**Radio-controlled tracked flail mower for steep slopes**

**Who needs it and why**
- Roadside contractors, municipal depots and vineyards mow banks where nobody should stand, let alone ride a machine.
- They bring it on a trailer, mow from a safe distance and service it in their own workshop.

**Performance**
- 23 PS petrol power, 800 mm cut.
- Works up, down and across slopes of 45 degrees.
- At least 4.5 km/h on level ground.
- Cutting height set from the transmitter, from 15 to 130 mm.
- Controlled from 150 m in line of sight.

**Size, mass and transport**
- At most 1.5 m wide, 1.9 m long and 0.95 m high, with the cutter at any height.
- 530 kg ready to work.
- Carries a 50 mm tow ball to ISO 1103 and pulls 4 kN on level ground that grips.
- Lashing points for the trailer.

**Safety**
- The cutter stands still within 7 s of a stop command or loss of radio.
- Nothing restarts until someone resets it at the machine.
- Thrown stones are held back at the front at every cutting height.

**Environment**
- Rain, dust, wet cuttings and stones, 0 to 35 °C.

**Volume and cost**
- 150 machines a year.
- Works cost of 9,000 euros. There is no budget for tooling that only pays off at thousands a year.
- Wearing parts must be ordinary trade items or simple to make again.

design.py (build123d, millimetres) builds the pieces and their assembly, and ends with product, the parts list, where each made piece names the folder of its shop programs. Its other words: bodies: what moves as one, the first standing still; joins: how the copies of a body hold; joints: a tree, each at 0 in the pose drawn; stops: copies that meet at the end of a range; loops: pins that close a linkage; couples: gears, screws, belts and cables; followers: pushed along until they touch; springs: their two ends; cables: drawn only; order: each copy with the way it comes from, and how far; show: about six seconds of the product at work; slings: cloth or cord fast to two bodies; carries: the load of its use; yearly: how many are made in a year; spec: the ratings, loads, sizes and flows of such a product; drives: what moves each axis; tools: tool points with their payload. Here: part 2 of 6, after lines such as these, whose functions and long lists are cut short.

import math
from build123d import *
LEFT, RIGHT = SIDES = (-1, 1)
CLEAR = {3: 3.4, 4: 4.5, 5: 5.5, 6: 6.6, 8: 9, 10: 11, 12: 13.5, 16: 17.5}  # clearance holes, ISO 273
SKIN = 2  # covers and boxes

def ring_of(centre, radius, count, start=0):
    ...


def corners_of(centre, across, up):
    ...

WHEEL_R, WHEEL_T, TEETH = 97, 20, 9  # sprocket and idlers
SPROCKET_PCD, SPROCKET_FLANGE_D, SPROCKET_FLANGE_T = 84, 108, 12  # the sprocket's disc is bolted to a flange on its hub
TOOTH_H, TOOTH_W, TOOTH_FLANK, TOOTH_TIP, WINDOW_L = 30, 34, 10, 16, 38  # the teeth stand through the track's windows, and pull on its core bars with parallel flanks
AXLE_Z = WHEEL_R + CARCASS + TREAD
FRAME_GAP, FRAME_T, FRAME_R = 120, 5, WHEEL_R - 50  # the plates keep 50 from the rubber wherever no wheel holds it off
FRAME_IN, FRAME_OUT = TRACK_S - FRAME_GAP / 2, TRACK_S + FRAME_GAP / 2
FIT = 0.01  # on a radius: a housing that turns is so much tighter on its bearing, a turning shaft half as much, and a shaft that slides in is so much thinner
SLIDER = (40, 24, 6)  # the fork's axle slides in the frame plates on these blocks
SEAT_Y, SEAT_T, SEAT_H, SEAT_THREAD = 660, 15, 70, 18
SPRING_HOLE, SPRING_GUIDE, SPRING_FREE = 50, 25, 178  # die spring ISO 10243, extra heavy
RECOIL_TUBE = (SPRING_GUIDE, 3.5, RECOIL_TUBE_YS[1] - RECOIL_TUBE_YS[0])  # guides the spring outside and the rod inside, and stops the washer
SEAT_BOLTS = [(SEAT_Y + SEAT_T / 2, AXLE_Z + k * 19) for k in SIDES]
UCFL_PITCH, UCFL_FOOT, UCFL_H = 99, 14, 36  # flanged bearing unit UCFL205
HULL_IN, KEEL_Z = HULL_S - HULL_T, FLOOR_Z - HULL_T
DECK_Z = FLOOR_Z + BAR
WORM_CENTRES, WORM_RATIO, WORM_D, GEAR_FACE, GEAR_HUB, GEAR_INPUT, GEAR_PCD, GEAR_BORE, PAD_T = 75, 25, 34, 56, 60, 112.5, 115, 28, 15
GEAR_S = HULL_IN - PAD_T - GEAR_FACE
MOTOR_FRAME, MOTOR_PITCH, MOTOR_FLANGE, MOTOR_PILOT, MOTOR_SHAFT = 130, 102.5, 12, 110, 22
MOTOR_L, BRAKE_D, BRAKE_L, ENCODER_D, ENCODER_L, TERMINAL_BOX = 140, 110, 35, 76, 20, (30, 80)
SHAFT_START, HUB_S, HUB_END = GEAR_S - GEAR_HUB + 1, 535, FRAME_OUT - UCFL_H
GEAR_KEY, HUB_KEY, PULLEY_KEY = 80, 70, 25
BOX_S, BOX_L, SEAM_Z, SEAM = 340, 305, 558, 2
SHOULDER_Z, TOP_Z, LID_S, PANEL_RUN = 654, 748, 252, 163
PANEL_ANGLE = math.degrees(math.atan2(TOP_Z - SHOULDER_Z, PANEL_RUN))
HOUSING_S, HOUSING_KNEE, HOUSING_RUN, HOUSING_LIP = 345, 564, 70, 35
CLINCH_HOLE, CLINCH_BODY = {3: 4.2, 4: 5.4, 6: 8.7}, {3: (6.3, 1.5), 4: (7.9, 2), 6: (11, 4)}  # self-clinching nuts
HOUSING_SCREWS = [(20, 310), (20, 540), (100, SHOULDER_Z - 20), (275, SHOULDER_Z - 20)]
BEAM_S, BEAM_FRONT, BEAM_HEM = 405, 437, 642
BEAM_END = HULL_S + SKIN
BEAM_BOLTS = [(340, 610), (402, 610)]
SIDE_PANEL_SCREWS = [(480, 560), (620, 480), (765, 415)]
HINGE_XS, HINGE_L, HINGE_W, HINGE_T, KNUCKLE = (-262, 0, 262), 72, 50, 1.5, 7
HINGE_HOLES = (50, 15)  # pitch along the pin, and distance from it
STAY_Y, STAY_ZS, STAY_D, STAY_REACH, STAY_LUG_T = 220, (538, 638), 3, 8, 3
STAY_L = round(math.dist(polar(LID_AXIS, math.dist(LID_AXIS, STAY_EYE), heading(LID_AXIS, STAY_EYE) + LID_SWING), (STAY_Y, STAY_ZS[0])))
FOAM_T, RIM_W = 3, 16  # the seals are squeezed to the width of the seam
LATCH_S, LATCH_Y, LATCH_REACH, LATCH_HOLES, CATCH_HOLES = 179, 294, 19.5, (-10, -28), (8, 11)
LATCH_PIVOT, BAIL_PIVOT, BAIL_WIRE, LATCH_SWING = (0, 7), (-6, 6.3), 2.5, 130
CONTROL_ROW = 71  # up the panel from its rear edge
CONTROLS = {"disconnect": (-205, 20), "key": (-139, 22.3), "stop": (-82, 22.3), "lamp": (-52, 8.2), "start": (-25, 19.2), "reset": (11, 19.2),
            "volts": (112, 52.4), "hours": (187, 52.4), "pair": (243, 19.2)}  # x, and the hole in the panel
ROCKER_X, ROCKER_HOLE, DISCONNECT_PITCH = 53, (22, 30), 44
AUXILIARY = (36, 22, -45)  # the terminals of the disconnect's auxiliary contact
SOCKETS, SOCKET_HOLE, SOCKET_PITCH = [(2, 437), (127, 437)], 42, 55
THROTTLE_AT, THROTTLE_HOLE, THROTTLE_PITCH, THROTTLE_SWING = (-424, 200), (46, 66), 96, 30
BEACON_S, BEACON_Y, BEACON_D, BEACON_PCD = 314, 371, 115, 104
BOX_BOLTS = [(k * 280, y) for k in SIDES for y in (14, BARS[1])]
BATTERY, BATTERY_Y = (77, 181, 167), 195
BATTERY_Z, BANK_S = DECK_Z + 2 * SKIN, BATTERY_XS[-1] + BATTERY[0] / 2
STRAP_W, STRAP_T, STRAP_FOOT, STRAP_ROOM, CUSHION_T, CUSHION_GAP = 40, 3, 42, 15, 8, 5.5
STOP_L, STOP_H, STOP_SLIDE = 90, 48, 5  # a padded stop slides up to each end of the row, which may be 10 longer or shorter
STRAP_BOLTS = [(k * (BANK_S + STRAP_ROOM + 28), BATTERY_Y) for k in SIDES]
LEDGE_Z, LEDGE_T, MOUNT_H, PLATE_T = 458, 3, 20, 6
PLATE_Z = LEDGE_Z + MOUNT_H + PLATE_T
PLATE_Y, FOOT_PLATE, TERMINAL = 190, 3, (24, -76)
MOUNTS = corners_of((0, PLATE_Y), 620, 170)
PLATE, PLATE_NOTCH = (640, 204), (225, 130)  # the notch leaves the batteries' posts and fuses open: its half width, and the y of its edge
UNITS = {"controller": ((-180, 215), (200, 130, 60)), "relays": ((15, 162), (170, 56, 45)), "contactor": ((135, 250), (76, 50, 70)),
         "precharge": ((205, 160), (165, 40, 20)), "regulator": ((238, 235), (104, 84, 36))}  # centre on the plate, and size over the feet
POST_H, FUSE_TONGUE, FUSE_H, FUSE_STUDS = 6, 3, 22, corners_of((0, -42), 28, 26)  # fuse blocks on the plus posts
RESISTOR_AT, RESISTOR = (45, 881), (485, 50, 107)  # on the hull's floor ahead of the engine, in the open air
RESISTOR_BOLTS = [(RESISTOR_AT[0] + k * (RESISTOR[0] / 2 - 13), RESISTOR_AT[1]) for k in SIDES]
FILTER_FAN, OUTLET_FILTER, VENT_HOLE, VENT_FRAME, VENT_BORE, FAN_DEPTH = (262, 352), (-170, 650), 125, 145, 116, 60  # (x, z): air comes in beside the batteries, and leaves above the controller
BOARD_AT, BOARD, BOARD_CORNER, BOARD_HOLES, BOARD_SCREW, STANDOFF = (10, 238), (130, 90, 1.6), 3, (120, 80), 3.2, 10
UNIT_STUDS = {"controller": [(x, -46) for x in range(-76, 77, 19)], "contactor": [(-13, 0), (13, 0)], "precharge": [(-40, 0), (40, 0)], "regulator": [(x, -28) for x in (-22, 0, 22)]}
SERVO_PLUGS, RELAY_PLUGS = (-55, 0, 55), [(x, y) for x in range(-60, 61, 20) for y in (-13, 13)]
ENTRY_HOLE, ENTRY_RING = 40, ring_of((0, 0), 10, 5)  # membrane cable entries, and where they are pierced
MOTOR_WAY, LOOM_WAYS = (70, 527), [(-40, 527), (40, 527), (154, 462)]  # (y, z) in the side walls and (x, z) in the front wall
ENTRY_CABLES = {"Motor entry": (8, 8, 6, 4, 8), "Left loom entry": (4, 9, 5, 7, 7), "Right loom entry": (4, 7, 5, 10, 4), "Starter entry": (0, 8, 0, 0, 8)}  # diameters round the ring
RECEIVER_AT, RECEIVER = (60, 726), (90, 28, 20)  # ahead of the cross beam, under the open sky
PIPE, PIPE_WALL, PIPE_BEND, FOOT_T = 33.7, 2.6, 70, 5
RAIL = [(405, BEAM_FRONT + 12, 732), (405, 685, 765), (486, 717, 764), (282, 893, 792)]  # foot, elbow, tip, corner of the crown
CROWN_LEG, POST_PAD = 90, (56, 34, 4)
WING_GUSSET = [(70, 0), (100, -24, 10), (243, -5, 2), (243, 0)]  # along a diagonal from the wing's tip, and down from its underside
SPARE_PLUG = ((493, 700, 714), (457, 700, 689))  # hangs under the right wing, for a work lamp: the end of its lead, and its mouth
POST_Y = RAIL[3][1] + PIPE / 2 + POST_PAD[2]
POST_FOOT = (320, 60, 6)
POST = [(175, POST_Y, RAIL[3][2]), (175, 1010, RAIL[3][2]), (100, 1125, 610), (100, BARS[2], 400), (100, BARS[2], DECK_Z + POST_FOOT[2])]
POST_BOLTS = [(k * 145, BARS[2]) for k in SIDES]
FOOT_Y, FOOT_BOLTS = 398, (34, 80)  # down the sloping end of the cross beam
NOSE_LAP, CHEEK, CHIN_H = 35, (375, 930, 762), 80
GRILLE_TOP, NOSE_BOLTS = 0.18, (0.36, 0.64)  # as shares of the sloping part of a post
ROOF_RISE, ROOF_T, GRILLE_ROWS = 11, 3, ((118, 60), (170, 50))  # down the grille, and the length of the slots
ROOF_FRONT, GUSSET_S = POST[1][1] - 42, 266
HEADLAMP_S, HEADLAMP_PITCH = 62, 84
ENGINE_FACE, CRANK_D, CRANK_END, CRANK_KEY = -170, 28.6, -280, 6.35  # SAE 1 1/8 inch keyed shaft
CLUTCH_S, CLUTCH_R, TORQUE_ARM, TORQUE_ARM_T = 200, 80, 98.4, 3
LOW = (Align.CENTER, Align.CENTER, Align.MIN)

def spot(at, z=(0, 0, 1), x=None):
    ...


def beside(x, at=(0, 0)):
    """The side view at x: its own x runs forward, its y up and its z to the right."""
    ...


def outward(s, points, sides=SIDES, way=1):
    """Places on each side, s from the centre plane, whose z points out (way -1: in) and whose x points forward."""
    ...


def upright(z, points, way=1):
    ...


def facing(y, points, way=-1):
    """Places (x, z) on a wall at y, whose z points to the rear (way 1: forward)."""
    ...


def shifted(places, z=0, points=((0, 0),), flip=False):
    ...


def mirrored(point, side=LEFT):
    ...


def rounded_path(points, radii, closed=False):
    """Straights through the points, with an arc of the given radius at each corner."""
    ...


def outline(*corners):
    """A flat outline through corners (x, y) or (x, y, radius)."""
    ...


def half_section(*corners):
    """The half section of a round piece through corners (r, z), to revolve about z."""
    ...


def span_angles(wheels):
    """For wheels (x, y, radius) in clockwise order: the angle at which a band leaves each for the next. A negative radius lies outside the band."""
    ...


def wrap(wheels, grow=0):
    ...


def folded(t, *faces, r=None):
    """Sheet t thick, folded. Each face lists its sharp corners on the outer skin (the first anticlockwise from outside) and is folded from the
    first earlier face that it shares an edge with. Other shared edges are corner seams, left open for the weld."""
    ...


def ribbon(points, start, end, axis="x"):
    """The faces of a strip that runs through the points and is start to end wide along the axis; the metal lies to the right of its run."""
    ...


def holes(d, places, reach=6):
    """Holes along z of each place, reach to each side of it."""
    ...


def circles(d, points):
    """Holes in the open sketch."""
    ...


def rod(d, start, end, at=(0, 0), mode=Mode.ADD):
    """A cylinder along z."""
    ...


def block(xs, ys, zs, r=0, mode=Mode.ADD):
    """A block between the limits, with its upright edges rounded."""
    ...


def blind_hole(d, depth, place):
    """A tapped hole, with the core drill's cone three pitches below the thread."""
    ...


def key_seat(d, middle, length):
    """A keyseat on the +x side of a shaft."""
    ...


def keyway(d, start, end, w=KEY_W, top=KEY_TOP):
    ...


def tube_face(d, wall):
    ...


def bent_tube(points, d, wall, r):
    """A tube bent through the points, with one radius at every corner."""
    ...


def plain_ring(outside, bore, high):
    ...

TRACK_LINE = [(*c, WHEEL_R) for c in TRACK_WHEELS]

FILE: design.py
def make_spring_seat():
    with BuildPart() as seat:
        with BuildSketch():
            Rectangle(FRAME_GAP, SEAT_H)
            circles(SPRING_GUIDE + 0.3, [(0, 0)])
        extrude(amount=SEAT_T)
        for side in SIDES:
            for _, z in SEAT_BOLTS:
                blind_hole(8, SEAT_THREAD, spot((side * FRAME_GAP / 2, z - AXLE_Z, SEAT_T / 2), (side, 0, 0)))
    return seat.part


def make_recoil_tube():
    return plain_ring(RECOIL_TUBE[0], RECOIL_TUBE[0] - 2 * RECOIL_TUBE[1], RECOIL_TUBE[2])


def make_fork_slider():
    with BuildPart() as slider:
        with BuildSketch():
            RectangleRounded(*SLIDER[:2], 3)
            circles(12.3, [(0, 0)])
        extrude(amount=SLIDER[2])
    return slider.part


def make_sprocket_disc():
    half = [(WHEEL_R - 4, TOOTH_W / 2, 0), (WHEEL_R + TOOTH_FLANK, TOOTH_W / 2, 10), (WHEEL_R + TOOTH_H, TOOTH_TIP / 2, 5)]
    with BuildPart() as disc:
        with BuildSketch():
            Circle(WHEEL_R)
            with PolarLocations(0, TEETH, start_angle=span_angles(TRACK_LINE)[-1]):
                add(outline(*[(r, -w, corner) for r, w, corner in half], *reversed(half)))
            circles(55.3, [(0, 0)])
            circles(30, ring_of((0, 0), 62, 6))
            circles(CLEAR[8], ring_of((0, 0), SPROCKET_PCD / 2, 6, 30))
        extrude(amount=WHEEL_T)
    return disc.part


def make_sprocket_flange():
    """Welded to the hub on the side away from the disc, which seats flat on it."""
    with BuildPart() as flange:
        with BuildSketch():
            Circle(SPROCKET_FLANGE_D / 2)
            circles(55.3, [(0, 0)])
            circles(8, ring_of((0, 0), SPROCKET_PCD / 2, 6, 30))
        extrude(amount=SPROCKET_FLANGE_T)
    return flange.part


def make_sprocket_hub(stock=0):
    """Its bore is finished after the flange is welded on; stock is what the lathe leaves on it."""
    long, bore = HUB_END - HUB_S, 15 - stock
    with BuildPart() as hub:
        revolve(half_section((16, 0), (26.5, 0), (27.5, 1), (27.5, long - 1), (26.5, long), (15.5, long), (bore, long - 0.5 - stock), (bore, 1 + stock)), Axis.Z)
        keyway(30, 0, long)
    return hub.part


SPROCKET_SEATS = [(GEAR_BORE, GEAR_S + 10 - SHAFT_START, GEAR_KEY), (30, (HUB_S + HUB_END - 1) / 2 - SHAFT_START, HUB_KEY)]


def make_sprocket_shaft():
    """z runs outward from the end inside the gearbox's hollow shaft."""
    gear, hub, step, end = (s - SHAFT_START for s in (GEAR_S + GEAR_HUB, HUB_S, HUB_END - 1, FRAME_OUT))
    driven, thick, thin = (d / 2 - FIT for d in (GEAR_BORE, 30, 25))
    with BuildPart() as shaft:
        revolve(half_section((0, 0), (GEAR_BORE / 2 - 1, 0), (driven, 1), (driven, gear), (17, gear), (17.5, gear + 0.5), (17.5, hub - 0.5), (17, hub), (thick, hub), (thick, step - 1), (14, step),
                             (thin, step), (thin, end - 1), (11.5, end), (0, end)), Axis.Z)
        blind_hole(10, 24, spot((0, 0, 0), (0, 0, -1)))
        for seat in SPROCKET_SEATS:
            key_seat(*seat)
    return shaft.part


def make_gearbox_case():
    """z is the output axis, the worm lies above it along x."""
    worm = spot((0, WORM_CENTRES, 0), (-1, 0, 0), (0, 0, 1))
    with BuildPart() as case:
        block((-80, 80), (-80, 113), (-46, 46), 10)
        for z in range(-40, 41, 16):
            block((-86, 86), (-86, 119), (z - 2, z + 2), 8)  # cooling fins
        rod(GEAR_PCD + 20, -GEAR_FACE, GEAR_FACE)
        with Locations(worm):
            Cylinder(36, 2 * (GEAR_INPUT - 15))
        with BuildSketch(Plane(worm).offset(GEAR_INPUT)):
            RectangleRounded(MOTOR_FRAME, MOTOR_FRAME, 8)
        extrude(amount=-16)
        rod(124, -26, 26, mode=Mode.SUBTRACT)  # oil bath
        rod(45.1, -GEAR_FACE, GEAR_FACE, mode=Mode.SUBTRACT)
        holes(WORM_D + 0.1, [worm * Pos(0, 0, 16)], 98)
        holes(MOTOR_PILOT + 0.1, [worm * Pos(0, 0, GEAR_INPUT)], 4)
        holes(8, shifted([worm], GEAR_INPUT, corners_of((0, 0), MOTOR_PITCH, MOTOR_PITCH)), 16)
        for side in SIDES:
            holes(8, upright(side * GEAR_FACE, ring_of((0, 0), GEAR_PCD / 2, 4, 45)), 20)
    return case.part


def make_worm_wheel():
    with BuildPart() as wheel:
        rod(45, -GEAR_HUB, GEAR_HUB)
        rod(70, -25.9, 25.9)
        rod(2 * WORM_CENTRES - WORM_D - 1, -16, 16)
        rod(GEAR_BORE, -GEAR_HUB, GEAR_HUB, mode=Mode.SUBTRACT)
        keyway(GEAR_BORE, -GEAR_HUB, GEAR_HUB)
    return wheel.part


def make_worm():
    """z runs from the motor's flange into the motor."""
    with BuildPart() as worm:
        rod(WORM_D, -GEAR_INPUT - 81.9, -6)
        rod(MOTOR_SHAFT, -54, 0, mode=Mode.SUBTRACT)
        keyway(MOTOR_SHAFT, -54, 0, 6, 2.8)
    return worm.part


def make_motor_stator():
    with BuildPart() as stator:
        with BuildSketch():
            RectangleRounded(MOTOR_FRAME, MOTOR_FRAME, 8)
            circles(CLEAR[8], corners_of((0, 0), MOTOR_PITCH, MOTOR_PITCH))
        extrude(amount=MOTOR_FLANGE)
        with BuildSketch():
            RegularPolygon(MOTOR_FRAME / 2 - 2, 8, major_radius=False, rotation=22.5)
        extrude(amount=MOTOR_L)
        with Locations(*[Rot(0, 0, 90 * k) * Pos(MOTOR_FRAME / 2, y, MOTOR_L / 2 + 4) for k in range(4) for y in (-18, -6, 6, 18)]):
            Box(12, 4, MOTOR_L - 40, mode=Mode.SUBTRACT)  # cooling grooves
        rod(MOTOR_PILOT, -3, 0)
        block((-22, 22), (MOTOR_FRAME / 2 - 7, MOTOR_FRAME / 2 + 20), TERMINAL_BOX, 3)
        rod(76, 20, MOTOR_L - 15, mode=Mode.SUBTRACT)
        rod(25.1, -3, MOTOR_L, mode=Mode.SUBTRACT)
    return stator.part


def make_motor_rotor():
    with BuildPart() as rotor:
        rod(MOTOR_SHAFT, -52, -6)
        block((0, MOTOR_SHAFT / 2 + 2.5), (-3, 3), (-50, -10))
        rod(25, -6, MOTOR_L + BRAKE_L + 8)
        rod(75, 20.1, MOTOR_L - 15.1)
    return rotor.part


def make_motor_brake():
    return plain_ring(BRAKE_D, 25.4, BRAKE_L)


def make_motor_encoder():
    with BuildPart() as encoder:
        rod(ENCODER_D, 0, ENCODER_L)
        fillet(encoder.edges().sort_by(Axis.Z)[-1], 4)
        rod(26, 0, 9, mode=Mode.SUBTRACT)
    return encoder.part


def make_flange_bearing_housing():
    """UCFL205, with its outer ring."""
    with BuildPart() as housing:
        with BuildSketch():
            add(wrap([(-UCFL_PITCH / 2, 0, 15.5), (0, 0, 34)]))
            add(wrap([(UCFL_PITCH / 2, 0, 15.5), (0, 0, 34)]))
            circles(16, ring_of((0, 0), UCFL_PITCH / 2, 2))
        extrude(amount=UCFL_FOOT)
        rod(66, 0, 27)
        rod(34, 0, 27, mode=Mode.SUBTRACT)
    return housing.part


GRUBS = [Rot(0, 0, angle) * beside(17.49, (0, UCFL_H - 4.5)) for angle in (-30, -150)]


def make_flange_bearing_ring():
    with BuildPart() as ring:
        rod(33.7, 2, UCFL_H)
        rod(25, 0, UCFL_H, mode=Mode.SUBTRACT)
        holes(6, GRUBS, 5.5)
    return ring.part


# Rear body: control box, lid, motor housings, cross beam and side panels

PANEL = spot((0, 0, SHOULDER_Z), (0, -math.sin(math.radians(PANEL_ANGLE)), math.cos(math.radians(PANEL_ANGLE))), (1, 0, 0)) * Pos(0, CONTROL_ROW)
CONTROL = {name: PANEL * Pos(x, 0) for name, (x, _) in CONTROLS.items()}
DISCONNECT_SCREWS = shifted([CONTROL["disconnect"]], 0, [(0, k * DISCONNECT_PITCH / 2) for k in SIDES])
HINGES = [spot((x, 0, SEAM_Z), (0, -1, 0), (0, 0, 1)) for x in HINGE_XS]
LEAF_SCREWS = {k: shifted(HINGES, 0, [(k * HINGE_HOLES[1], j * HINGE_HOLES[0] / 2) for j in SIDES]) for k in SIDES}
LATCHES = [spot((k * LATCH_S, LATCH_Y, TOP_Z), (0, 0, 1), (0, 1, 0)) for k in SIDES]
LATCH_SCREWS = shifted(LATCHES, 0, [(x, 0) for x in LATCH_HOLES])
CATCH_SCREWS = shifted(LATCHES, 0, [(LATCH_REACH + CATCH_HOLES[0], k * CATCH_HOLES[1] / 2) for k in SIDES])
SOCKET_SCREWS = shifted(facing(0, SOCKETS), 0, corners_of((0, 0), SOCKET_PITCH, SOCKET_PITCH))
THROTTLE = Pos(*THROTTLE_AT, SHOULDER_Z)
THROTTLE_SCREWS = shifted([THROTTLE], 0, [(0, k * THROTTLE_PITCH / 2) for k in SIDES])
BEACONS = upright(TOP_Z, [(k * BEACON_S, BEACON_Y) for k in SIDES])
BEACON_SCREWS = shifted(BEACONS, 0, ring_of((0, 0), BEACON_PCD / 2, 3, -90))
RECEIVER_PLACE = facing(BEAM_FRONT, [RECEIVER_AT], 1)[0]
RECEIVER_SCREWS = shifted([RECEIVER_PLACE], 0, [(k * (RECEIVER[0] / 2 - 6), 0) for k in SIDES])
FAN_PLACE, OUTLET_PLACE = facing(BOX_L, [FILTER_FAN], 1)[0], facing(BOX_L + SKIN, [OUTLET_FILTER], 1)[0]
MOTOR_ENTRIES = [spot((side * BOX_S, *MOTOR_WAY), (side, 0, 0), (0, 0, 1)) for side in SIDES]
LOOM_ENTRIES = [spot((x, BOX_L, z), (0, 1, 0), (0, 0, 1)) for x, z in LOOM_WAYS]


def beam_slope(side, down, y):
    """A place on the sloping end of the cross beam."""
    run = Vector(side * (BEAM_END - BEAM_S), 0, SHOULDER_Z - TOP_Z).normalized()
    return spot(Vector(side * BEAM_S, y, TOP_Z) + run * down, run.cross(Vector(0, side, 0)), run)


FOOT_PLACES = [beam_slope(side, down, FOOT_Y) for side in SIDES for down in FOOT_BOLTS]


def make_box_tray():
    """Floor and rear wall of the control box."""
    with BuildPart() as tray:
        add(folded(SKIN, *ribbon([(BOX_L, DECK_Z), (0, DECK_Z), (0, SEAM_Z - SEAM / 2)], -BOX_S, BOX_S)))
        holes(CLEAR[8], upright(DECK_Z, BOX_BOLTS + STRAP_BOLTS))
        holes(8, upright(DECK_Z, [(k * 240, 60) for k in SIDES]))  # drains
        holes(SOCKET_HOLE, facing(0, SOCKETS))
        holes(CLINCH_HOLE[4], SOCKET_SCREWS + LEAF_SCREWS[-1])
    return tray.part


def make_box_wall():
    """Sides and front wall of the control box."""
    low, high = DECK_Z + SKIN, SEAM_Z - SEAM / 2
    front = [(BOX_S, BOX_L, low), (-BOX_S, BOX_L, low), (-BOX_S, BOX_L, high), (BOX_S, BOX_L, high)]
    sides = [[(k * BOX_S, y, z) for y, z in ((BOX_L, low), (BOX_L, high), (SKIN, high), (SKIN, low + 3), (SKIN + 3, low))] for k in SIDES]
    with BuildPart() as wall:
        add(folded(SKIN, front, *sides))
        holes(ENTRY_HOLE, MOTOR_ENTRIES + LOOM_ENTRIES)
        with Locations(FAN_PLACE):
            Box(VENT_HOLE, VENT_HOLE, 10, mode=Mode.SUBTRACT)
    return wall.part


def make_plate_ledge():
    """Carries the electrical plate; the wall is at x = 0."""
    with BuildPart() as ledge:
        add(folded(LEDGE_T, *ribbon([(-44, 0), (0, 0), (0, -30)], -100, 100, "y")))
        holes(CLEAR[6], upright(0, [(MOUNTS[-1][0] - BOX_S + SKIN, y - PLATE_Y) for _, y in MOUNTS[:2]]))
    return ledge.part


def make_battery_tray():
    half = BATTERY[1] / 2 + 2 * SKIN + 0.5
    with BuildPart() as tray:
        add(folded(SKIN, *ribbon([(half, 25), (half, 0), (-half, 0), (-half, 25)], 4 - BANK_S, BANK_S - 4)))
    return tray.part


def make_battery_strap():
    """Its feet clamp the two stops."""
    leg, high = BANK_S + STRAP_ROOM + STRAP_T, SKIN + BATTERY[2] + CUSHION_GAP
    half = [(leg, high), (leg, STRAP_T), (leg + STRAP_FOOT, STRAP_T)]
    with BuildPart() as strap:
        add(folded(STRAP_T, *ribbon([(-x, z) for x, z in reversed(half)] + half, -STRAP_W / 2, STRAP_W / 2, "y")))
        holes(CLEAR[8], upright(0, [(x, 0) for x, _ in STRAP_BOLTS]))
    return strap.part


def make_battery_cushion():
    """Hangs under the strap, which squeezes it onto the batteries."""
    with BuildPart() as cushion:
        block((6 - BANK_S, BANK_S - 6), (-STRAP_W / 2, STRAP_W / 2), (-CUSHION_T, 0))
    return cushion.part


def make_battery_stop():
    """The row of batteries ends at x = 0."""
    with BuildPart() as stop:
        add(folded(STRAP_T, *ribbon([(STRAP_ROOM + STRAP_T + STRAP_FOOT, 0), (CUSHION_GAP, 0), (CUSHION_GAP, STOP_H)], -STOP_L / 2, STOP_L / 2, "y")))
        with BuildSketch():
            with Locations((STRAP_BOLTS[1][0] - BANK_S, 0)):
                SlotCenterToCenter(2 * STOP_SLIDE, CLEAR[8])
        extrude(amount=STRAP_T, mode=Mode.SUBTRACT)
    return stop.part


def make_stop_cushion():
    with BuildPart() as cushion:
        block((CUSHION_GAP - CUSHION_T, CUSHION_GAP), (3 - STOP_L / 2, STOP_L / 2 - 3), (STOP_H - STRAP_W, STOP_H))
    return cushion.part


def make_lid():
    low, front = SEAM_Z + SEAM / 2, BOX_L - SEAM
    shoulder, ridge, nose, heel = ([(k * s, y, z) for k in SIDES] for s, y, z in ((BOX_S, 0, SHOULDER_Z), (LID_S, PANEL_RUN, TOP_Z), (LID_S, front, TOP_Z), (BOX_S, 0, low)))
    faces = [[*shoulder, *reversed(ridge)], [*shoulder, *reversed(heel)], [*ridge, *reversed(nose)]]
    for k, side in enumerate(SIDES):
        corner = (side * BOX_S, front, SHOULDER_Z)
        faces += [[ridge[k], nose[k], corner, shoulder[k]], [shoulder[k], corner, (side * BOX_S, front, low), heel[k]]]
    with BuildPart() as lid:
        add(folded(SKIN, *faces))
        for name, (_, d) in CONTROLS.items():
            holes(d, [CONTROL[name]])
        with Locations(PANEL * Pos(ROCKER_X, 0)):
            Box(*ROCKER_HOLE, 10, mode=Mode.SUBTRACT)
        holes(CLEAR[5], DISCONNECT_SCREWS)
        holes(CLINCH_HOLE[4], LEAF_SCREWS[1])
        holes(CLINCH_HOLE[3], LATCH_SCREWS)
    return lid.part


def lid_band(outer, inner):
    """A band along the lid's front edge, between two distances from its outer skin."""
    slope = math.atan2(TOP_Z - SHOULDER_Z, BOX_S - LID_S)

    def line(inset):
        half = [(BOX_S - inset, SEAM_Z + SEAM / 2, 0), (BOX_S - inset, SHOULDER_Z - inset * math.tan(math.pi / 4 - slope / 2), 6), (LID_S - inset * math.tan(slope / 2), TOP_Z - inset, 6)]
        return half + [(-s, z, r) for s, z, r in reversed(half)]

    return outline(*line(outer), *reversed(line(inner)))


def make_lid_rim():
    """Stiffens the lid's front edge and bears on the front seal."""
    with BuildPart() as rim:
        extrude(lid_band(SKIN, SKIN + RIM_W), SKIN)
    return rim.part


def make_front_seal():
    """Foam strip on the cross beam."""
    with BuildPart() as seal:
        extrude(lid_band(4.5, 14.5), FOAM_T)
    return seal.part


def make_rim_seal():
    """Foam angle on the box's rim, which is at z = 0."""
    def strip(outer, inner):
        line = lambda inset: [(inset - BOX_S, BOX_L - 5), (inset - BOX_S, inset), (BOX_S - inset, inset), (BOX_S - inset, BOX_L - 5)]
        return outline(*line(outer), *reversed(line(inner)))

    with BuildPart() as seal:
        extrude(strip(0.2, SKIN + FOAM_T), FOAM_T)
        extrude(strip(SKIN, SKIN + FOAM_T), -8)
    return seal.part


def make_stay_lug():
    """Stands on a side wall at x = 0."""
    with BuildPart() as lug:
        with BuildSketch():
            add(outline((0, -8), (STAY_REACH + 6, -8, 7), (STAY_REACH + 6, 8, 7), (0, 8)))
            circles(STAY_D + 1, [(STAY_REACH, 0)])
        extrude(amount=STAY_LUG_T / 2, both=True)
    return lug.part


def make_lid_stay():
    """Wire rope through two lugs, with a ferrule crimped on ahead of each; it lies as it does under the shut lid."""
    r, back = (STAY_ZS[1] - STAY_ZS[0]) / 2, STAY_LUG_T / 2
    run = (STAY_L - math.pi * r) / 2
    with BuildPart() as stay:
        path = Wire([Edge.make_line((back, -r), (-run, -r)), Edge.make_three_point_arc((-run, -r), (-run - r, 0), (-run, r)), Edge.make_line((-run, r), (back, r))])
        sweep(Plane(path @ 0, z_dir=path % 0) * Face(Wire.make_circle(STAY_D / 2)), path)
        with Locations(*[beside(back, (k * r, 0)) for k in SIDES]):
            Cylinder(4, 10, align=LOW)
    return stay.part


def motor_housing(side):
    front, lip = BOX_L - SEAM, HOUSING_LIP
    profile = [(front, SHOULDER_Z), (HOUSING_RUN, SHOULDER_Z), (0, HOUSING_KNEE), (0, DECK_Z + 1)]
    inner, outer = ([(side * s, y, z) for y, z in profile] for s in (HOUSING_S, HULL_IN))
    faces = ribbon(profile[::-1], *sorted((side * HOUSING_S, side * HULL_IN)))
    faces += [[outer[0], outer[1], (side * HULL_IN, HOUSING_RUN + 10, SHOULDER_Z - lip), (side * HULL_IN, front, SHOULDER_Z - lip)],
              [inner[0], inner[1], (side * HOUSING_S, HOUSING_RUN, HOUSING_KNEE), (side * HOUSING_S, front, HOUSING_KNEE)],
              *[[edge[2], edge[3], (edge[3][0], lip, DECK_Z + 1), (edge[2][0], lip, HOUSING_KNEE - 8)] for edge in (inner, outer)]]
    with BuildPart() as housing:
        add(folded(SKIN, *faces))
        holes(CLINCH_HOLE[6], outward(HULL_IN, HOUSING_SCREWS, [side]))
        if side == LEFT:
            with Locations(THROTTLE):
                Box(*THROTTLE_HOLE, 10, mode=Mode.SUBTRACT)
            holes(CLINCH_HOLE[4], THROTTLE_SCREWS)
    return housing.part


def make_left_motor_housing():
    return motor_housing(LEFT)


def make_right_motor_housing():
    return motor_housing(RIGHT)


def make_cross_beam():
    rear, front = ([(k * BEAM_S, y, TOP_Z) for k in SIDES] for y in (BOX_L, BEAM_FRONT))
    knees = [[(k * BEAM_END, y, SHOULDER_Z) for y in (BOX_L, BEAM_FRONT)] for k in SIDES]
    skirt = [(BEAM_END, BEAM_HEM), (BOX_S, BEAM_HEM), (BOX_S, SEAM_Z)]
    faces = [[*rear, *reversed(front)],
             [*rear, knees[1][0], *[(s, BOX_L, z) for s, z in skirt], *[(-s, BOX_L, z) for s, z in reversed(skirt)], knees[0][0]],
             [*front, (BEAM_S - 60, BEAM_FRONT, TOP_Z - 30), (60 - BEAM_S, BEAM_FRONT, TOP_Z - 30)]]
    for k, side in enumerate(SIDES):
        faces += [[rear[k], front[k], *reversed(knees[k])],
                  [*knees[k], (side * BEAM_END, BEAM_FRONT, 590), (side * BEAM_END, BOX_L + 12, 590), (side * BEAM_END, BOX_L, BEAM_HEM)]]
    with BuildPart() as beam:
        add(folded(SKIN, *faces))
        holes(CLEAR[8], outward(BEAM_END, BEAM_BOLTS) + FOOT_PLACES)
        holes(16, BEACONS)
        holes(CLINCH_HOLE[4], BEACON_SCREWS + RECEIVER_SCREWS)
        holes(CLINCH_HOLE[3], CATCH_SCREWS)
        with Locations(OUTLET_PLACE):
            Box(VENT_HOLE, VENT_HOLE, 10, mode=Mode.SUBTRACT)
    return beam.part


def side_panel(side):
    x, start, knee, end, top = side * BEAM_END, BEAM_FRONT + 3, 550, 985, 600
    wall = [(x, y, z) for y, z in ((knee - 40, BEAM_HEM), (start, BEAM_HEM), (start, 520), (770, 385), (end - 40, 385), (end, 440), (end, top), (knee, top))][::side]
    with BuildPart() as panel:
        add(folded(SKIN, wall, [(x, knee, top), (x, end, top), (x - side * 24, end - 20, top + 26), (x - side * 24, knee + 20, top + 26)]))
        holes(CLEAR[8], outward(BEAM_END, SIDE_PANEL_SCREWS, [side]))
        with BuildSketch(Plane.YZ.offset(x)):
            with Locations(*[(690 + 36 * k, 535) for k in range(7)]):
                SlotCenterToCenter(60, 12, rotation=65)
        extrude(amount=2 * SKIN, both=True, mode=Mode.SUBTRACT)
    return panel.part


def make_left_side_panel():
    return side_panel(LEFT)


def make_right_side_panel():
    return side_panel(RIGHT)


# Guard frame and nose

# Elbow and tip of each wing lie too close together for the tube bender, and are mitred and welded
def guard_line(side):
    """From the foot to where the bent crown begins."""
    points = [mirrored(p, side) for p in RAIL]
    return [*points[:3], points[3] + (points[2] - points[3]).normalized() * CROWN_LEG]


def guard_cuts(side, k):
    """The place of straight tube k, along its z, its length, and the normals of its two cuts in that place."""
    points = guard_line(side)
    ways = [Vector(0, 1, 0), *[(b - a).normalized() for a, b in zip(points, points[1:])]]
    cuts = [ways[0], ways[1] + ways[2], ways[2] + ways[3], ways[3]][k:k + 2]
    steep = min(cuts, key=lambda n: n.normalized().dot(ways[k + 1]))
    place = Plane(points[k], x_dir=steep - ways[k + 1] * steep.dot(ways[k + 1]), z_dir=ways[k + 1])
    return place.location, (points[k + 1] - points[k]).length, [Vector(n.dot(place.x_dir), n.dot(place.y_dir), n.dot(place.z_dir)) for n in cuts]


def guard_tube(side, k):
    _, length, (start, end) = guard_cuts(side, k)
    with BuildPart() as tube:
        extrude(Pos(0, 0, -PIPE) * tube_face(PIPE, PIPE_WALL), length + 2 * PIPE, dir=(0, 0, 1))
        split(bisect_by=Plane((0, 0, 0), z_dir=start), keep=Keep.TOP)
        split(bisect_by=Plane((0, 0, length), z_dir=end), keep=Keep.BOTTOM)
    return tube.part


def make_left_guard_rail():
    return guard_tube(LEFT, 0)


def make_right_guard_rail():
    return guard_tube(RIGHT, 0)


def make_left_guard_wing():
    return guard_tube(LEFT, 1)


def make_right_guard_wing():
    return guard_tube(RIGHT, 1)


def make_guard_diagonal():
    return guard_tube(RIGHT, 2)


def make_wing_gusset():
    """Stiffens a diagonal from below."""
    with BuildPart() as gusset:
        extrude(outline(*WING_GUSSET), ROOF_T / 2, both=True)
    return gusset.part


def under_diagonal(side):
    tip, along = guard_line(side)[2], guard_line(side)[3] - guard_line(side)[2]
    return spot(tip, along.cross(Vector(0, 0, 1)), along) * Pos(0, -PIPE / 2)


def make_spare_plug():
    """Its lead enters at z = 0."""
    long = round(math.dist(*SPARE_PLUG))
    with BuildPart() as plug:
        rod(8, 0, 10)
        block((-8, 8), (-6, 6), (10, long), 3)
        block((-6.5, 6.5), (-4.5, 4.5), (long - 14, long), 2, mode=Mode.SUBTRACT)
    return plug.part


CROWN = [guard_line(LEFT)[-1], mirrored(RAIL[3]), Vector(RAIL[3]), guard_line(RIGHT)[-1]]


def make_guard_crown():
    return bent_tube(CROWN, PIPE, PIPE_WALL, PIPE_BEND)


def guard_foot(side):
    place, front = beam_slope(side, 0, RAIL[0][1]), FOOT_BOLTS[1] + 18
    at = lambda down, back, up: (place * Pos(down, -back * side, up)).position
    pad = [at(-8, 0, FOOT_T), at(-8, 68, FOOT_T), at(front, 68, FOOT_T), at(front, 0, FOOT_T)][::side]
    with BuildPart() as foot:
        add(folded(FOOT_T, pad, [pad[0], pad[-1], *[at(down, 0, -38) for down in (45, -8)][::side]]))
        holes(CLEAR[8], [beam_slope(side, down, FOOT_Y) for down in FOOT_BOLTS])
    return foot.part


def make_left_guard_foot():
    return guard_foot(LEFT)


def make_right_guard_foot():
    return guard_foot(RIGHT)


def make_post_pad():
    with BuildPart() as pad:
        block((-POST_PAD[0] / 2, POST_PAD[0] / 2), (-POST_PAD[1] / 2, POST_PAD[1] / 2), (0, POST_PAD[2]), 10)
    return pad.part


GRILLE_DOWN = Vector(0, POST[2][1] - POST[1][1], POST[2][2] - POST[1][2]).normalized()
GRILLE_OUT = Vector(1, 0, 0).cross(GRILLE_DOWN)


def on_post(side, share, out=PIPE / 2 + SKIN):
    """A point over the sloping part of a post, on the outside of the grille."""
    return mirrored(POST[1], side) * (1 - share) + mirrored(POST[2], side) * share + GRILLE_OUT * out

NOSE_PLACES = [spot(on_post(side, share), GRILLE_OUT, (1, 0, 0)) for side in SIDES for share in NOSE_BOLTS]
HEADLAMPS = facing(on_post(RIGHT, 1).Y, [(k * HEADLAMP_S, on_post(RIGHT, 1).Z - CHIN_H / 2 - 2) for k in SIDES], 1)
HEADLAMP_SCREWS = shifted(HEADLAMPS, 0, [(k * HEADLAMP_PITCH / 2, 0) for k in SIDES])


def nose_post(side):
    with BuildPart() as post:
        add(bent_tube([mirrored(p, side) for p in POST], PIPE, PIPE_WALL, PIPE_BEND))
        holes(CLEAR[6], [spot(on_post(side, share, 0), GRILLE_OUT) for share in NOSE_BOLTS], PIPE)
    return post.part


def make_left_nose_post():
    return nose_post(LEFT)


def make_right_nose_post():
    return nose_post(RIGHT)


ROOF_SINK = math.sqrt((PIPE / 2) ** 2 - ROOF_RISE ** 2)  # from a pipe's middle to where the roof meets it


def make_nose_roof():
    """Lies between the posts, a little above their middle."""
    half = POST[0][0] - ROOF_SINK
    with BuildPart() as roof:
        block((-half, half), (POST_Y + 1, ROOF_FRONT), (0, ROOF_T), 2)
    return roof.part


def make_roof_gusset():
    """Carries the roof on from a post to the corner of the crown."""
    post, pad, crown = POST[0][0] + ROOF_SINK, POST[0][0] + POST_PAD[0] / 2 + 2, RAIL[3][1] + ROOF_SINK
    with BuildPart() as gusset:
        extrude(outline((post, POST_Y + 1), (pad, POST_Y + 1, 2), (pad, crown), (GUSSET_S, crown, 2), (post, ROOF_FRONT + 6, 2)), ROOF_T / 2, both=True)
    return gusset.part


def make_post_foot():
    with BuildPart() as foot:
        with BuildSketch():
            RectangleRounded(*POST_FOOT[:2], 10)
            circles(CLEAR[10], [(x, 0) for x, _ in POST_BOLTS])
            circles(10, [(k * POST[-1][0], 0) for k in SIDES])  # drain the posts
        extrude(amount=POST_FOOT[2])
    return foot.part


def make_nose_grille():
    top, low = ([on_post(side, share) + Vector(side * NOSE_LAP, 0, 0) for side in SIDES] for share in (GRILLE_TOP, 1))
    on_cheek = lambda k, wide, down: top[k] + (mirrored(CHEEK, SIDES[k]) - top[k]) * wide + (low[k] - top[k]) * down
    cheeks = [[top[k], low[k], *[on_cheek(k, *at) for at in ((0.3, 1.45), (0.9, 1.45), (1, 0.6), (1, 0))]] for k in (0, 1)]
    chin = [*low, *[p + Vector(-side * 15, 0, -CHIN_H) for side, p in reversed(list(zip(SIDES, low)))]]
    face = Plane((on_post(LEFT, 0) + on_post(RIGHT, 0)) / 2, x_dir=(1, 0, 0), z_dir=GRILLE_OUT)
    with BuildPart() as nose:
        add(folded(SKIN, [*top, *reversed(low)], *cheeks, chin))
        with BuildSketch(face):
            for down, wide in GRILLE_ROWS:
                with Locations((0, down)):
                    SlotOverall(wide, 18)
                for side in SIDES:
                    with Locations((side * (wide + 16), down - 8)):
                        SlotOverall(wide, 18, rotation=-side * 14)
        extrude(amount=2 * SKIN, both=True, mode=Mode.SUBTRACT)
        holes(CLEAR[6], NOSE_PLACES)
        holes(CLINCH_HOLE[4], HEADLAMP_SCREWS)
        holes(12, HEADLAMPS)
    return nose.part


# Fittings of the body

def hinge_leaf(side, knuckles):
    pitch, axis = HINGE_L / 5, spot((0, 0, KNUCKLE / 2), (0, 1, 0))
    with BuildPart() as leaf:
        block(sorted((side * (KNUCKLE / 2 + 0.2), side * HINGE_W / 2)), (-HINGE_L / 2, HINGE_L / 2), (0, HINGE_T))
        for k in knuckles:
            with Locations((side * (KNUCKLE / 4 + 0.2), k * pitch, HINGE_T / 2)):
                Box(KNUCKLE / 2 + 0.4, pitch - 0.15, HINGE_T)
            with Locations(axis * Pos(0, 0, k * pitch)):
                Cylinder(KNUCKLE / 2, pitch - 0.15)
        with Locations(axis):
            Cylinder(2 if side < 0 else 2.03, HINGE_L - 0.15, mode=Mode.ADD if side < 0 else Mode.SUBTRACT)
        holes(CLEAR[4], [Pos(side * HINGE_HOLES[1], k * HINGE_HOLES[0] / 2) for k in SIDES])
    return leaf.part


def make_fixed_hinge_leaf():
    return hinge_leaf(-1, (-2, 0, 2))


def make_moving_hinge_leaf():
    return hinge_leaf(1, (-1, 1))


def make_latch_base():
    """Toggle latch 60 x 20, drawn shut: the bail reaches toward +x."""
    with BuildPart() as base:
        block((-33, 4.2), (-5.35, 5.35), (0, 1), 1)
        for side in SIDES:
            extrude(Plane.XZ.offset(side * 4.85) * outline((-4.2, 0), (4.2, 0), (4.2, 11.2, 4.2), (-4.2, 11.2, 4.19)), 0.5, both=True)
        with Locations(spot((LATCH_PIVOT[0], 0, LATCH_PIVOT[1]), (0, 1, 0))):
            Cylinder(1.5, 14.4)
        holes(CLEAR[3], [Pos(x, 0) for x in LATCH_HOLES], 1)
    return base.part


def make_latch_lever():
    with BuildPart() as lever:
        extrude(Plane.XZ * wrap([(*LATCH_PIVOT, 5.5), (-7, 6.3, 3), (-27, 11.5, 1)]), 6.5, both=True)
        block((-40, 10), (-5.5, 5.5), (0, 11.4), mode=Mode.SUBTRACT)
        block((0, 10), (-5.5, 5.5), (0, 14), mode=Mode.SUBTRACT)
        extrude(Plane.XZ * outline((-18, 11.4), (-18, 12.5), (-32, 12.5), (-38, 14.5), (-38, 13.5), (-32, 11.4)), 10.5, both=True)
        holes(6.2, [Pos(x, 0, 12) for x in LATCH_HOLES], 3)  # for the screws
        holes(3.1, [spot((LATCH_PIVOT[0], 0, LATCH_PIVOT[1]), (0, 1, 0))], 8)
        holes(BAIL_WIRE + 0.1, [spot((BAIL_PIVOT[0], 0, BAIL_PIVOT[1]), (0, 1, 0))], 8)
    return lever.part


def make_latch_bail():
    (x, z), end = BAIL_PIVOT, LATCH_REACH + BAIL_WIRE / 2 + 0.04
    with BuildPart() as bail:
        path = rounded_path([(x, -5.5, z), (x, -9.25, z), (end, -9.25, z), (end, 9.25, z), (x, 9.25, z), (x, 5.5, z)], [0, 2, 3, 3, 2, 0])
        sweep(Plane((x, -5.5, z), z_dir=(0, -1, 0)) * Face(Wire.make_circle(BAIL_WIRE / 2)), path)
    return bail.part


def make_latch_catch():
    """The bail bears on x = 0."""
    with BuildPart() as catch:
        block((0, 12.4), (-10, 10), (0, 1), 1.5)
        extrude(Plane.XZ * outline((0, 0), (0, 7.2), (2.5, 9.2), (2.5, 10.4), (-1, 8), (-1, 0)), 5, both=True)
        holes(CLEAR[3], [Pos(CATCH_HOLES[0], k * CATCH_HOLES[1] / 2) for k in SIDES], 1)
    return catch.part


def make_beacon_base():
    with BuildPart() as base:
        revolve(half_section((6, 0), (BEACON_D / 2, 0), (BEACON_D / 2, 9, 3), (47, 17), (0, 17), (0, 4), (6, 4)), Axis.Z)
        places = upright(0, ring_of((0, 0), BEACON_PCD / 2, 3, -90))
        holes(CLEAR[4], places)
        holes(9, shifted(places, 16), 10)
    return base.part


def make_beacon_lens():
    with BuildPart() as lens:
        revolve(half_section((43, 0), (47, 0), (46, 28), (43, 28)), Axis.Z)
    return lens.part


def make_beacon_cap():
    with BuildPart() as cap:
        rod(92, 0, 7)
        fillet(cap.edges().sort_by(Axis.Z)[-1], 3)
        rod(60, -28, 0)  # carries the LEDs
    return cap.part


def make_headlamp():
    with BuildPart() as lamp:
        block((-49, 49), (-18, 18), (0, 4), 6)
        block((-35, 35), (-26, 26), (0, 30), 8)
        block((-31, 31), (-22, 22), (28, 30), 6, mode=Mode.SUBTRACT)
        holes(CLEAR[4], [Pos(k * HEADLAMP_PITCH / 2, 0) for k in SIDES])
    return lamp.part


def make_headlamp_lens():
    with BuildPart() as lens:
        block((-31, 31), (-22, 22), (28, 31), 6)
    return lens.part


def make_throttle_base():
    with BuildPart() as base:
        extrude(outline((-50, -56, 28), (50, -56, 28), (50, 56, 28), (-50, 56, 28)), 5)
        block((-22, 22), (-32, 32), (-30, 0))
        with Locations(beside(0, (0, -6))):
            Cylinder(31, 44)
        block((-12.1, 12.1), (-40, 40), (5, 40), mode=Mode.SUBTRACT)
        holes(60.4, [beside(0, (0, -6))], 12.1)
        with Locations(beside(0, (0, -6))):
            Cylinder(4, 44)
        holes(CLEAR[4], [Pos(0, k * THROTTLE_PITCH / 2) for k in SIDES])
    return base.part


def make_throttle_lever():
    with BuildPart() as lever:
        with Locations(beside(0, (0, -6))):
            Cylinder(30, 24)
        extrude(Plane.XZ * outline((-5, 15), (6, 15), (4, 52, 10), (-6, 72, 8), (-40, 78, 6), (-46, 62, 6), (-12, 50, 10)), 7, both=True)
        holes(8.05, [beside(0, (0, -6))], 13)
    return lever.part


def make_charging_socket():
    half = SOCKET_PITCH / 2 + 8
    with BuildPart() as socket:
        block((-half, half), (-half, half), (0, 4), 8)
        rod(56, 4, 22)  # flap over the contacts
        chamfer(socket.edges().sort_by(Axis.Z)[-1], 3)
        rod(46, 20, 22, mode=Mode.SUBTRACT)  # leaves a raised rim
        block((-14, 14), (24, 35), (4, 14), 2)  # the flap's hinge
        with Locations(beside(0, (31, 14))):
            Cylinder(3.5, 27)
        rod(SOCKET_HOLE - 1, -32, 0)
        holes(CLEAR[4], upright(0, corners_of((0, 0), SOCKET_PITCH, SOCKET_PITCH)))
    return socket.part


def panel_fitting(thread, depth, *head):
    """A round control: its head's half section above the panel, and its threaded body below."""
    with BuildPart() as fitting:
        revolve(half_section((0, -depth), (thread / 2, -depth), (thread / 2, 0), *head), Axis.Z)
    return fitting.part


def make_disconnect_body():
    with BuildPart() as body:
        block((-30, 30), (-40, 40), (-72, -SKIN), 8)
        rod(12, -SKIN, 40)
        holes(5, upright(-SKIN, [(0, k * DISCONNECT_PITCH / 2) for k in SIDES]), 14)
        for side in SIDES:
            rod(8, -86, -72, (0, side * 22))  # terminal studs
        x, y, z = AUXILIARY
        block((28, x + 6), (y - 10, y + 10), (z, z + 30), 1)  # auxiliary contact, worked by the same plunger
    return body.part


def make_disconnect_guard():
    with BuildPart() as guard:
        extrude(outline((-38, -40, 30), (38, -40, 30), (38, 40, 34), (-38, 40, 34)), 44)
        rod(66, 4, 44, mode=Mode.SUBTRACT)
        extrude(Plane.YZ * outline((-41, 26), (5, 26), (22, 45), (-41, 45)), 40, both=True, mode=Mode.SUBTRACT)
        rod(20, 0, 4, mode=Mode.SUBTRACT)
        block((-18, 18), (-45, -36), (9, 16), mode=Mode.SUBTRACT)  # grip groove
        holes(CLEAR[5], upright(0, [(0, k * DISCONNECT_PITCH / 2) for k in SIDES]))
    return guard.part


def make_disconnect_knob():
    with BuildPart() as knob:
        revolve(half_section((6, 22), (11, 22), (13, 36), (29, 38), (29, 52, 4), (0, 55), (0, 41), (6, 41)), Axis.Z)
    return knob.part


def make_key_switch():
    with BuildPart() as switch:
        add(panel_fitting(22, 45, (21, 0), (21, 4), (15, 6), (14, 14), (0, 14)))
        rod(16, 12, 14, mode=Mode.SUBTRACT)
    return switch.part


def make_switch_key():
    with BuildPart() as key:
        rod(16, 12, 17)
        extrude(Plane.YZ * outline((-6, 17), (6, 17), (11, 26, 3), (9, 38, 5), (-9, 38, 5), (-11, 26, 3)), 2, both=True)
    return key.part


def make_stop_button():
    return panel_fitting(22, 50, (15, 0), (15, 12), (11, 13), (11, 18), (20, 20), (20, 32, 4), (13, 32.5), (13, 31.5), (11.5, 31.5), (11.5, 32.5), (0, 33))


def make_pilot_lamp():
    return panel_fitting(8, 24, (5.5, 0), (4.5, 2.5), (0, 3.5))


def make_push_button():
    return panel_fitting(19, 32, (11, 0), (11, 1), (9, 2.5), (7.5, 2.5), (7.5, 1.5), (6.5, 1.5), (6.5, 3), (0, 3))


def make_gauge():
    with BuildPart() as gauge:
        add(panel_fitting(52, 46, (30, 0), (30, 2), (27.5, 5), (25, 5), (25, 3), (0, 3)))
        block((-7, 7), (-20, -11), (2, 3), 1, mode=Mode.SUBTRACT)  # display window
    return gauge.part


def make_gauge_glass():
    with BuildPart() as glass:
        rod(50, 3, 4.6)
    return glass.part


def make_rocker_frame():
    wide, long = ROCKER_HOLE[0] / 2 - 0.1, ROCKER_HOLE[1] / 2 - 0.1
    with BuildPart() as frame:
        block((-13.5, 13.5), (-17.5, 17.5), (0, 4), 2)
        block((-wide, wide), (-long, long), (-22, 0))
        for side in SIDES:
            extrude(Plane.YZ * outline((side * long, -SKIN), (side * (long + 0.6), -SKIN), (side * long, -10)), 5, both=True)  # snap barbs
    return frame.part


def make_rocker():
    with BuildPart() as rocker:
        extrude(Plane.YZ * outline((-14, 4), (14, 4), (14, 8), (0, 8), (-14, 13)), 10, both=True)
    return rocker.part


def panel_nut(thread, across, high):
    with BuildPart() as nut:
        with BuildSketch():
            RegularPolygon(across / 2, 6, major_radius=False)
            circles(thread, [(0, 0)])
        extrude(amount=high)
    return nut.part


def cable_entry(name):
    """For a sheet of 2 mm below z = 0; its membrane closes round each cable."""
    groove, lip = ENTRY_HOLE / 2, ENTRY_HOLE / 2 + 2
    with BuildPart() as entry:
        revolve(half_section((0, 2.5), (0, 0), (groove - 3, 0), (groove - 3, -SKIN - 3), (groove - 1, -SKIN - 3), (lip, -SKIN), (groove, -SKIN), (groove, 0), (lip + 2, 0), (lip + 2, 2.5, 2)), Axis.Z)
        for d, at in zip(ENTRY_CABLES[name], ENTRY_RING):
            if d:
                rod(d, 0, 2.5, at, mode=Mode.SUBTRACT)
    return entry.part


def make_outlet_filter():
    """Snaps into a sheet of 2 mm below z = 0."""
    half, frame = VENT_HOLE / 2 - 0.1, VENT_FRAME / 2
    with BuildPart() as vent:
        block((-frame, frame), (-frame, frame), (0, 6), 6)
        block((-half, half), (-half, half), (-20, 0), 2)
        for side in SIDES:
            extrude(Plane.YZ * outline((side * half, -SKIN), (side * (half + 0.6), -SKIN), (side * half, -10)), 15, both=True)  # snap barbs
        block((4 - half, half - 4), (4 - half, half - 4), (-20, 1), 2, mode=Mode.SUBTRACT)
        with Locations(*[Location((0, y, 3), (40, 0, 0)) for y in range(-48, 49, 12)]):
            Box(VENT_BORE - 4, 6, 16, mode=Mode.SUBTRACT)  # louvres
    return vent.part


def make_filter_fan():
    """The same filter with a fan's duct behind it."""
    half = VENT_BORE / 2 + 3
    with BuildPart() as fan:
        add(make_outlet_filter())
        block((-half, half), (-half, half), (-FAN_DEPTH, -20), 6)
        rod(VENT_BORE, -FAN_DEPTH, -20, mode=Mode.SUBTRACT)
        rod(54, -FAN_DEPTH, 4 - FAN_DEPTH)
        for wide, high in ((half, 2), (2, half)):
            block((-wide, wide), (-high, high), (-FAN_DEPTH, 4 - FAN_DEPTH))  # struts
        for d in range(70, VENT_BORE - 8, 16):
            extrude(Pos(0, 0, -FAN_DEPTH) * tube_face(d, 2), 4)  # finger guard
        rod(8, -FAN_DEPTH, 24 - FAN_DEPTH)
    return fan.part


def make_fan_rotor():
    low = 4.2 - FAN_DEPTH
    with BuildPart() as rotor:
        rod(54, low, low + 30)
        with Locations(*[Rot(0, 0, 72 * k) * Location((38, 0, low + 15), (40, 0, 0)) for k in range(5)]):
            Box(32, 36, 1.5)
        rod(8.1, low, low + 20, mode=Mode.SUBTRACT)
    return rotor.part


# Electrical bay

def unit_feet(name):
    """The screw holes of a bought unit, about its centre."""
    wide, deep, _ = UNITS[name][1]
    return corners_of((0, 0), wide - 12, deep - 24) if deep > 100 else [(k * (wide / 2 - 6), 0) for k in SIDES]


UNIT_SCREWS = [at for name, (centre, _) in UNITS.items() for at in shifted([Pos(*centre, PLATE_Z)], 0, unit_feet(name))]
STANDOFFS = upright(PLATE_Z, corners_of(BOARD_AT, *BOARD_HOLES))


def make_electrical_plate():
    """To change the batteries, their leads are undone through the notch, and it lifts off its four mounts with all its units."""
    with BuildPart() as plate:
        with BuildSketch():
            with Locations((0, PLATE_Y)):
                RectangleRounded(*PLATE, 8)
            RectangleRounded(2 * PLATE_NOTCH[0], 2 * PLATE_NOTCH[1], 8, mode=Mode.SUBTRACT)
            circles(CLEAR[6], MOUNTS)
            circles(5, [tuple(at.position)[:2] for at in UNIT_SCREWS])
            circles(3, [tuple(at.position)[:2] for at in STANDOFFS])
        extrude(amount=PLATE_T)
    return plate.part


def electrical_unit(name, fins=0, plugs=(), top_plugs=()):
    """A case on a foot plate, with cooling fins, terminal studs and keyed plugs at its rear or on top."""
    wide, deep, high = UNITS[name][1]
    with BuildPart() as unit:
        block((-wide / 2, wide / 2), (-deep / 2, deep / 2), (0, FOOT_PLATE), 3)
        block((13 - wide / 2, wide / 2 - 13), (-deep / 2, deep / 2), (0, high), 3)
        for k in range(fins):
            y = deep / 2 - 8 - 8 * k
            block((-wide / 2, wide / 2), (y - 2, y + 2), (high * 0.65, high), mode=Mode.SUBTRACT)
        for at in UNIT_STUDS.get(name, ()):
            rod(12, high, high + 4, at)
            rod(6, high, high + 14, at)
        for x, y in top_plugs:
            block((x - 7, x + 7), (y - 10, y + 10), (high, high + 10), 1)
        for x in plugs:
            block((x - 10, x + 10), (-deep / 2 - 10, -deep / 2), (10, 24), 1)
        holes(CLEAR[5], upright(0, unit_feet(name)))
    return unit.part


def make_servo_controller():
    return electrical_unit("controller", 10, SERVO_PLUGS)


def make_relay_box():
    return electrical_unit("relays", top_plugs=RELAY_PLUGS)


def make_contactor():
    return electrical_unit("contactor")


def make_precharge_resistor():
    return electrical_unit("precharge")


def post_fuses(ways):
    """Its tongue lies on a battery's post; each stud has a fuse of its own."""
    with BuildPart() as fuses:
        block((-8, 8), (-20, 8), (0, FUSE_TONGUE), 4)
        block((-28, 28), (-70, -14), (0, FUSE_H), 4)
        for at in FUSE_STUDS[-ways:]:
            rod(6, FUSE_H, FUSE_H + 12, at)
        holes(CLEAR[5], [Pos(0, 0)])
    return fuses.part


def make_bank_fuse_block():
    return post_fuses(4)


def make_starter_fuse_block():
    return post_fuses(3)


def make_charge_regulator():
    return electrical_unit("regulator", 6)


def make_dump_resistor():
    long, wide, high = RESISTOR
    with BuildPart() as resistor:
        block((-long / 2, long / 2), (-wide / 2, wide / 2), (0, FOOT_PLATE), 4)
        block((28 - long / 2, long / 2 - 28), (-wide / 2, wide / 2), (0, high), 3)
        with Locations(*[(0, side * wide / 2, z) for side in SIDES for z in range(18, high - 10, 12)]):
            Box(long, 6, 6, mode=Mode.SUBTRACT)  # cooling grooves
        holes(CLEAR[8], upright(0, [(x - RESISTOR_AT[0], 0) for x, _ in RESISTOR_BOLTS]))
    return resistor.part


def make_receiver():
    wide, deep, high = RECEIVER
    with BuildPart() as receiver:
        block((-wide / 2, wide / 2), (-12, 12), (0, FOOT_PLATE), 3)
        block((13 - wide / 2, wide / 2 - 13), (-deep / 2, deep / 2), (0, high), 4)
        with Locations(beside(0, (9, high - 6))):
            Cylinder(3, 115, align=LOW)  # aerial
        holes(CLEAR[4], [Pos(k * (wide / 2 - 6), 0) for k in SIDES])
    return receiver.part


POSTS = upright(BATTERY[2] + POST_H, [(side * TERMINAL[0], TERMINAL[1]) for side in SIDES])


def make_battery():
    wide, long, high = BATTERY
    with BuildPart() as battery:
        block((-wide / 2, wide / 2), (-long / 2, long / 2), (0, high), 4)
        chamfer(battery.faces().sort_by(Axis.Z)[-1].edges(), 2)
        with Locations(*shifted(POSTS, -POST_H)):
            Cylinder(7, POST_H, align=LOW)
        holes(5, POSTS, 10)
    return battery.part


def make_rubber_mount():
    with BuildPart() as mount:
        rod(20, 0, MOUNT_H)
        rod(6, -15, MOUNT_H + 15)
    return mount.part


def make_control_board():
    with BuildPart() as board:
        with BuildSketch():
            RectangleRounded(*BOARD[:2], BOARD_CORNER)
            circles(BOARD_SCREW, corners_of((0, 0), *BOARD_HOLES))
        extrude(amount=BOARD[2])
    return board.part


def make_standoff():
    with BuildPart() as standoff:
        extrude(outline(*ring_of((0, 0), 3.17, 6)), STANDOFF)
        rod(3, -6, 0)
        rod(3, STANDOFF - 7, STANDOFF, mode=Mode.SUBTRACT)
    return standoff.part


# Engine, exhaust and tank. The engine's origin lies on its crankshaft, in the centre plane.

TORQUE_THREAD = beside(ENGINE_FACE, (TORQUE_ARM, 0))


def bank(side):
    """A cylinder's place: z runs up its bore."""
    return Pos(-50, 0) * Rot(-45 * side, 0, 0)
